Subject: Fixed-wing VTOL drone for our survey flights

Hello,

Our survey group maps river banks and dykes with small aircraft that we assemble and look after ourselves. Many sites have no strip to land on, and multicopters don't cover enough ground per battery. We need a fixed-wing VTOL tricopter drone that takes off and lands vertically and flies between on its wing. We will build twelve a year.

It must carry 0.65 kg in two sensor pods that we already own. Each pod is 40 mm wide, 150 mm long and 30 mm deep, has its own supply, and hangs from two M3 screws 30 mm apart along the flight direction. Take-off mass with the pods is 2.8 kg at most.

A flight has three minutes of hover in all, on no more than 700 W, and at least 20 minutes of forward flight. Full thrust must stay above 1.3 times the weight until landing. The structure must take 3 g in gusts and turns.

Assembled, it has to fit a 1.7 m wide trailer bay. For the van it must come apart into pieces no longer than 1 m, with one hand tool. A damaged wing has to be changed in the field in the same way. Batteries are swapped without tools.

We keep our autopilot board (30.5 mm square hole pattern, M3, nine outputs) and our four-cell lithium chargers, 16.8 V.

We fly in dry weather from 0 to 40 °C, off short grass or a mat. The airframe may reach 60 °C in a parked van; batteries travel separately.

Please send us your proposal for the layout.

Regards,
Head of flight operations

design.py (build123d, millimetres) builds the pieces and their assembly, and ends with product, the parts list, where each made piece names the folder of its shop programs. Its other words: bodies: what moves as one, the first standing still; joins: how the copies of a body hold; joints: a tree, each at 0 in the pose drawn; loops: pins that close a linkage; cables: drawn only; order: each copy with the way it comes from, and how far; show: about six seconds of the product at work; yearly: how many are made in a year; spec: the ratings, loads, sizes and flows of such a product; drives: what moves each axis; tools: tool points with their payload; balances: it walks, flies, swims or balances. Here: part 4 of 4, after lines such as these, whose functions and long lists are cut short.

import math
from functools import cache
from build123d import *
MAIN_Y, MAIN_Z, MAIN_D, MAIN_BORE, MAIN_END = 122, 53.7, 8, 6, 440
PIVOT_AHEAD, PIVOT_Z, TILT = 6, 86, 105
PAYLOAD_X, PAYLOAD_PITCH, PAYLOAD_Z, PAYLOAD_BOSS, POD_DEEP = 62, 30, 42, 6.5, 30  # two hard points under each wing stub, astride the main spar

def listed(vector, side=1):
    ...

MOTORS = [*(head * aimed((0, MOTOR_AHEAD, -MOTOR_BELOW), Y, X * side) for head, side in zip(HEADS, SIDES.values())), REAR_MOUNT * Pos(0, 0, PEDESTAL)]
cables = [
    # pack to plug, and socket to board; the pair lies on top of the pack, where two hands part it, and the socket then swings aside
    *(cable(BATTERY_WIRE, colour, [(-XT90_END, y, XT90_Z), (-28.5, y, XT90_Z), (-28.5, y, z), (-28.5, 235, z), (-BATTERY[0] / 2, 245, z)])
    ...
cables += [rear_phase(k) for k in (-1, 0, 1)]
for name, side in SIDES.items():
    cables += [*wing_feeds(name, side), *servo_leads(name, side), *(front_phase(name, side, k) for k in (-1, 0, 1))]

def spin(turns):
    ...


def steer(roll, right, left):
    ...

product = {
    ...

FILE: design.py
    # Pack rail: 4S2P pack, 12 to 16.8 V, 90 A (130 A for 10 s), through the XT90 pair (the isolator) and the board's shunt.
    #   45 A is allowed for hover, which lasts about three minutes a flight; full throttle takes 80 A, and a hard spin-up 38 A a motor, 114 A in all.
    #   Each of three 45 A speed controllers: two 16 AWG feeds, three phase leads to its motor, one signal lead.
    #   The front pair are fed through the wing connectors (60 A). All feeds, and the rear one's phases, end in bullet connectors (60 A);
    #   a front controller's signal and its tilt servo each have a keyed plug (3 A).
    #   Autopilot: its own converters, through two cores from the board; a flat lead beside them carries nine outputs and the readings of volts and amps.
    # Servo rail: the board's step-down converter, 6 V, 5 A. Tilt and aileron servos by the five-core looms, ruddervator servos by three cores each in the boom.
    # 5 V, 1.5 A from the autopilot: satellite receiver, compass, control receiver, telemetry radio and arming switch, one flat lead each;
    #   the airspeed sensor hangs on the satellite receiver's through port. The motors' current makes 4 uT at the compass in hover, 7 at full throttle.
    # An aileron or ruddervator servo's lead has a plug and some slack beside its bay, which are not drawn
    # The arming switch and the pilot's kill switch stop all three rotors. The servos have their own potentiometers; nothing has a brake.
    "cables": cables,
    "balances": True,
    # The payload is shared between two pods with their own supply, one on two M3 inserts under each wing stub, at the centre of gravity.
    # A pod may be 40 wide, 150 long and 30 deep: it ends 12 above the belly, which the aircraft stands and lands on
    "tools": [{"on": "Centre body-1", "at": [0, MAIN_Y, PAYLOAD_Z - POD_DEEP / 2], "payload_kg": 0.65}],
    "show": [{"move": {"right tilt": 90, "left tilt": 90}, "seconds": 1.2},
             {"move": spin(2), "seconds": 1, "steady": True},
             {"move": {"right tilt": TILT, "left tilt": 75, **spin(3.5)}, "seconds": 0.7, "steady": True},
             {"move": {"right tilt": 75, "left tilt": TILT, **spin(5)}, "seconds": 0.7, "steady": True},
             {"move": {"right tilt": 45, "left tilt": 45, **spin(7)}, "seconds": 0.9, "steady": True},
             {"move": {"right tilt": 0, "left tilt": 0}, "seconds": 0.5},
             {"move": steer(1, 1, 1), "seconds": 0.5},
             {"move": steer(-1, -1, -1), "seconds": 0.7},
             {"move": steer(0, 1, -1), "seconds": 0.5},
             {"move": steer(0, 0, 0), "seconds": 0.4}],
    # At full throttle each rotor pulls 14 N on a charged pack and 12.5 N at 14.4 V, together 1.5 times that weight. With the full payload it lands by 14 V.
    "spec": {"grams": 1775, "size": [1500, None, None], "volts": 16.8, "watts": 700,
             "loads": [{"on": f"Motor base-{n}", "newtons": 14, "way": listed(Plane(motor).z_dir)} for n, motor in enumerate(MOTORS, 1)]},
}
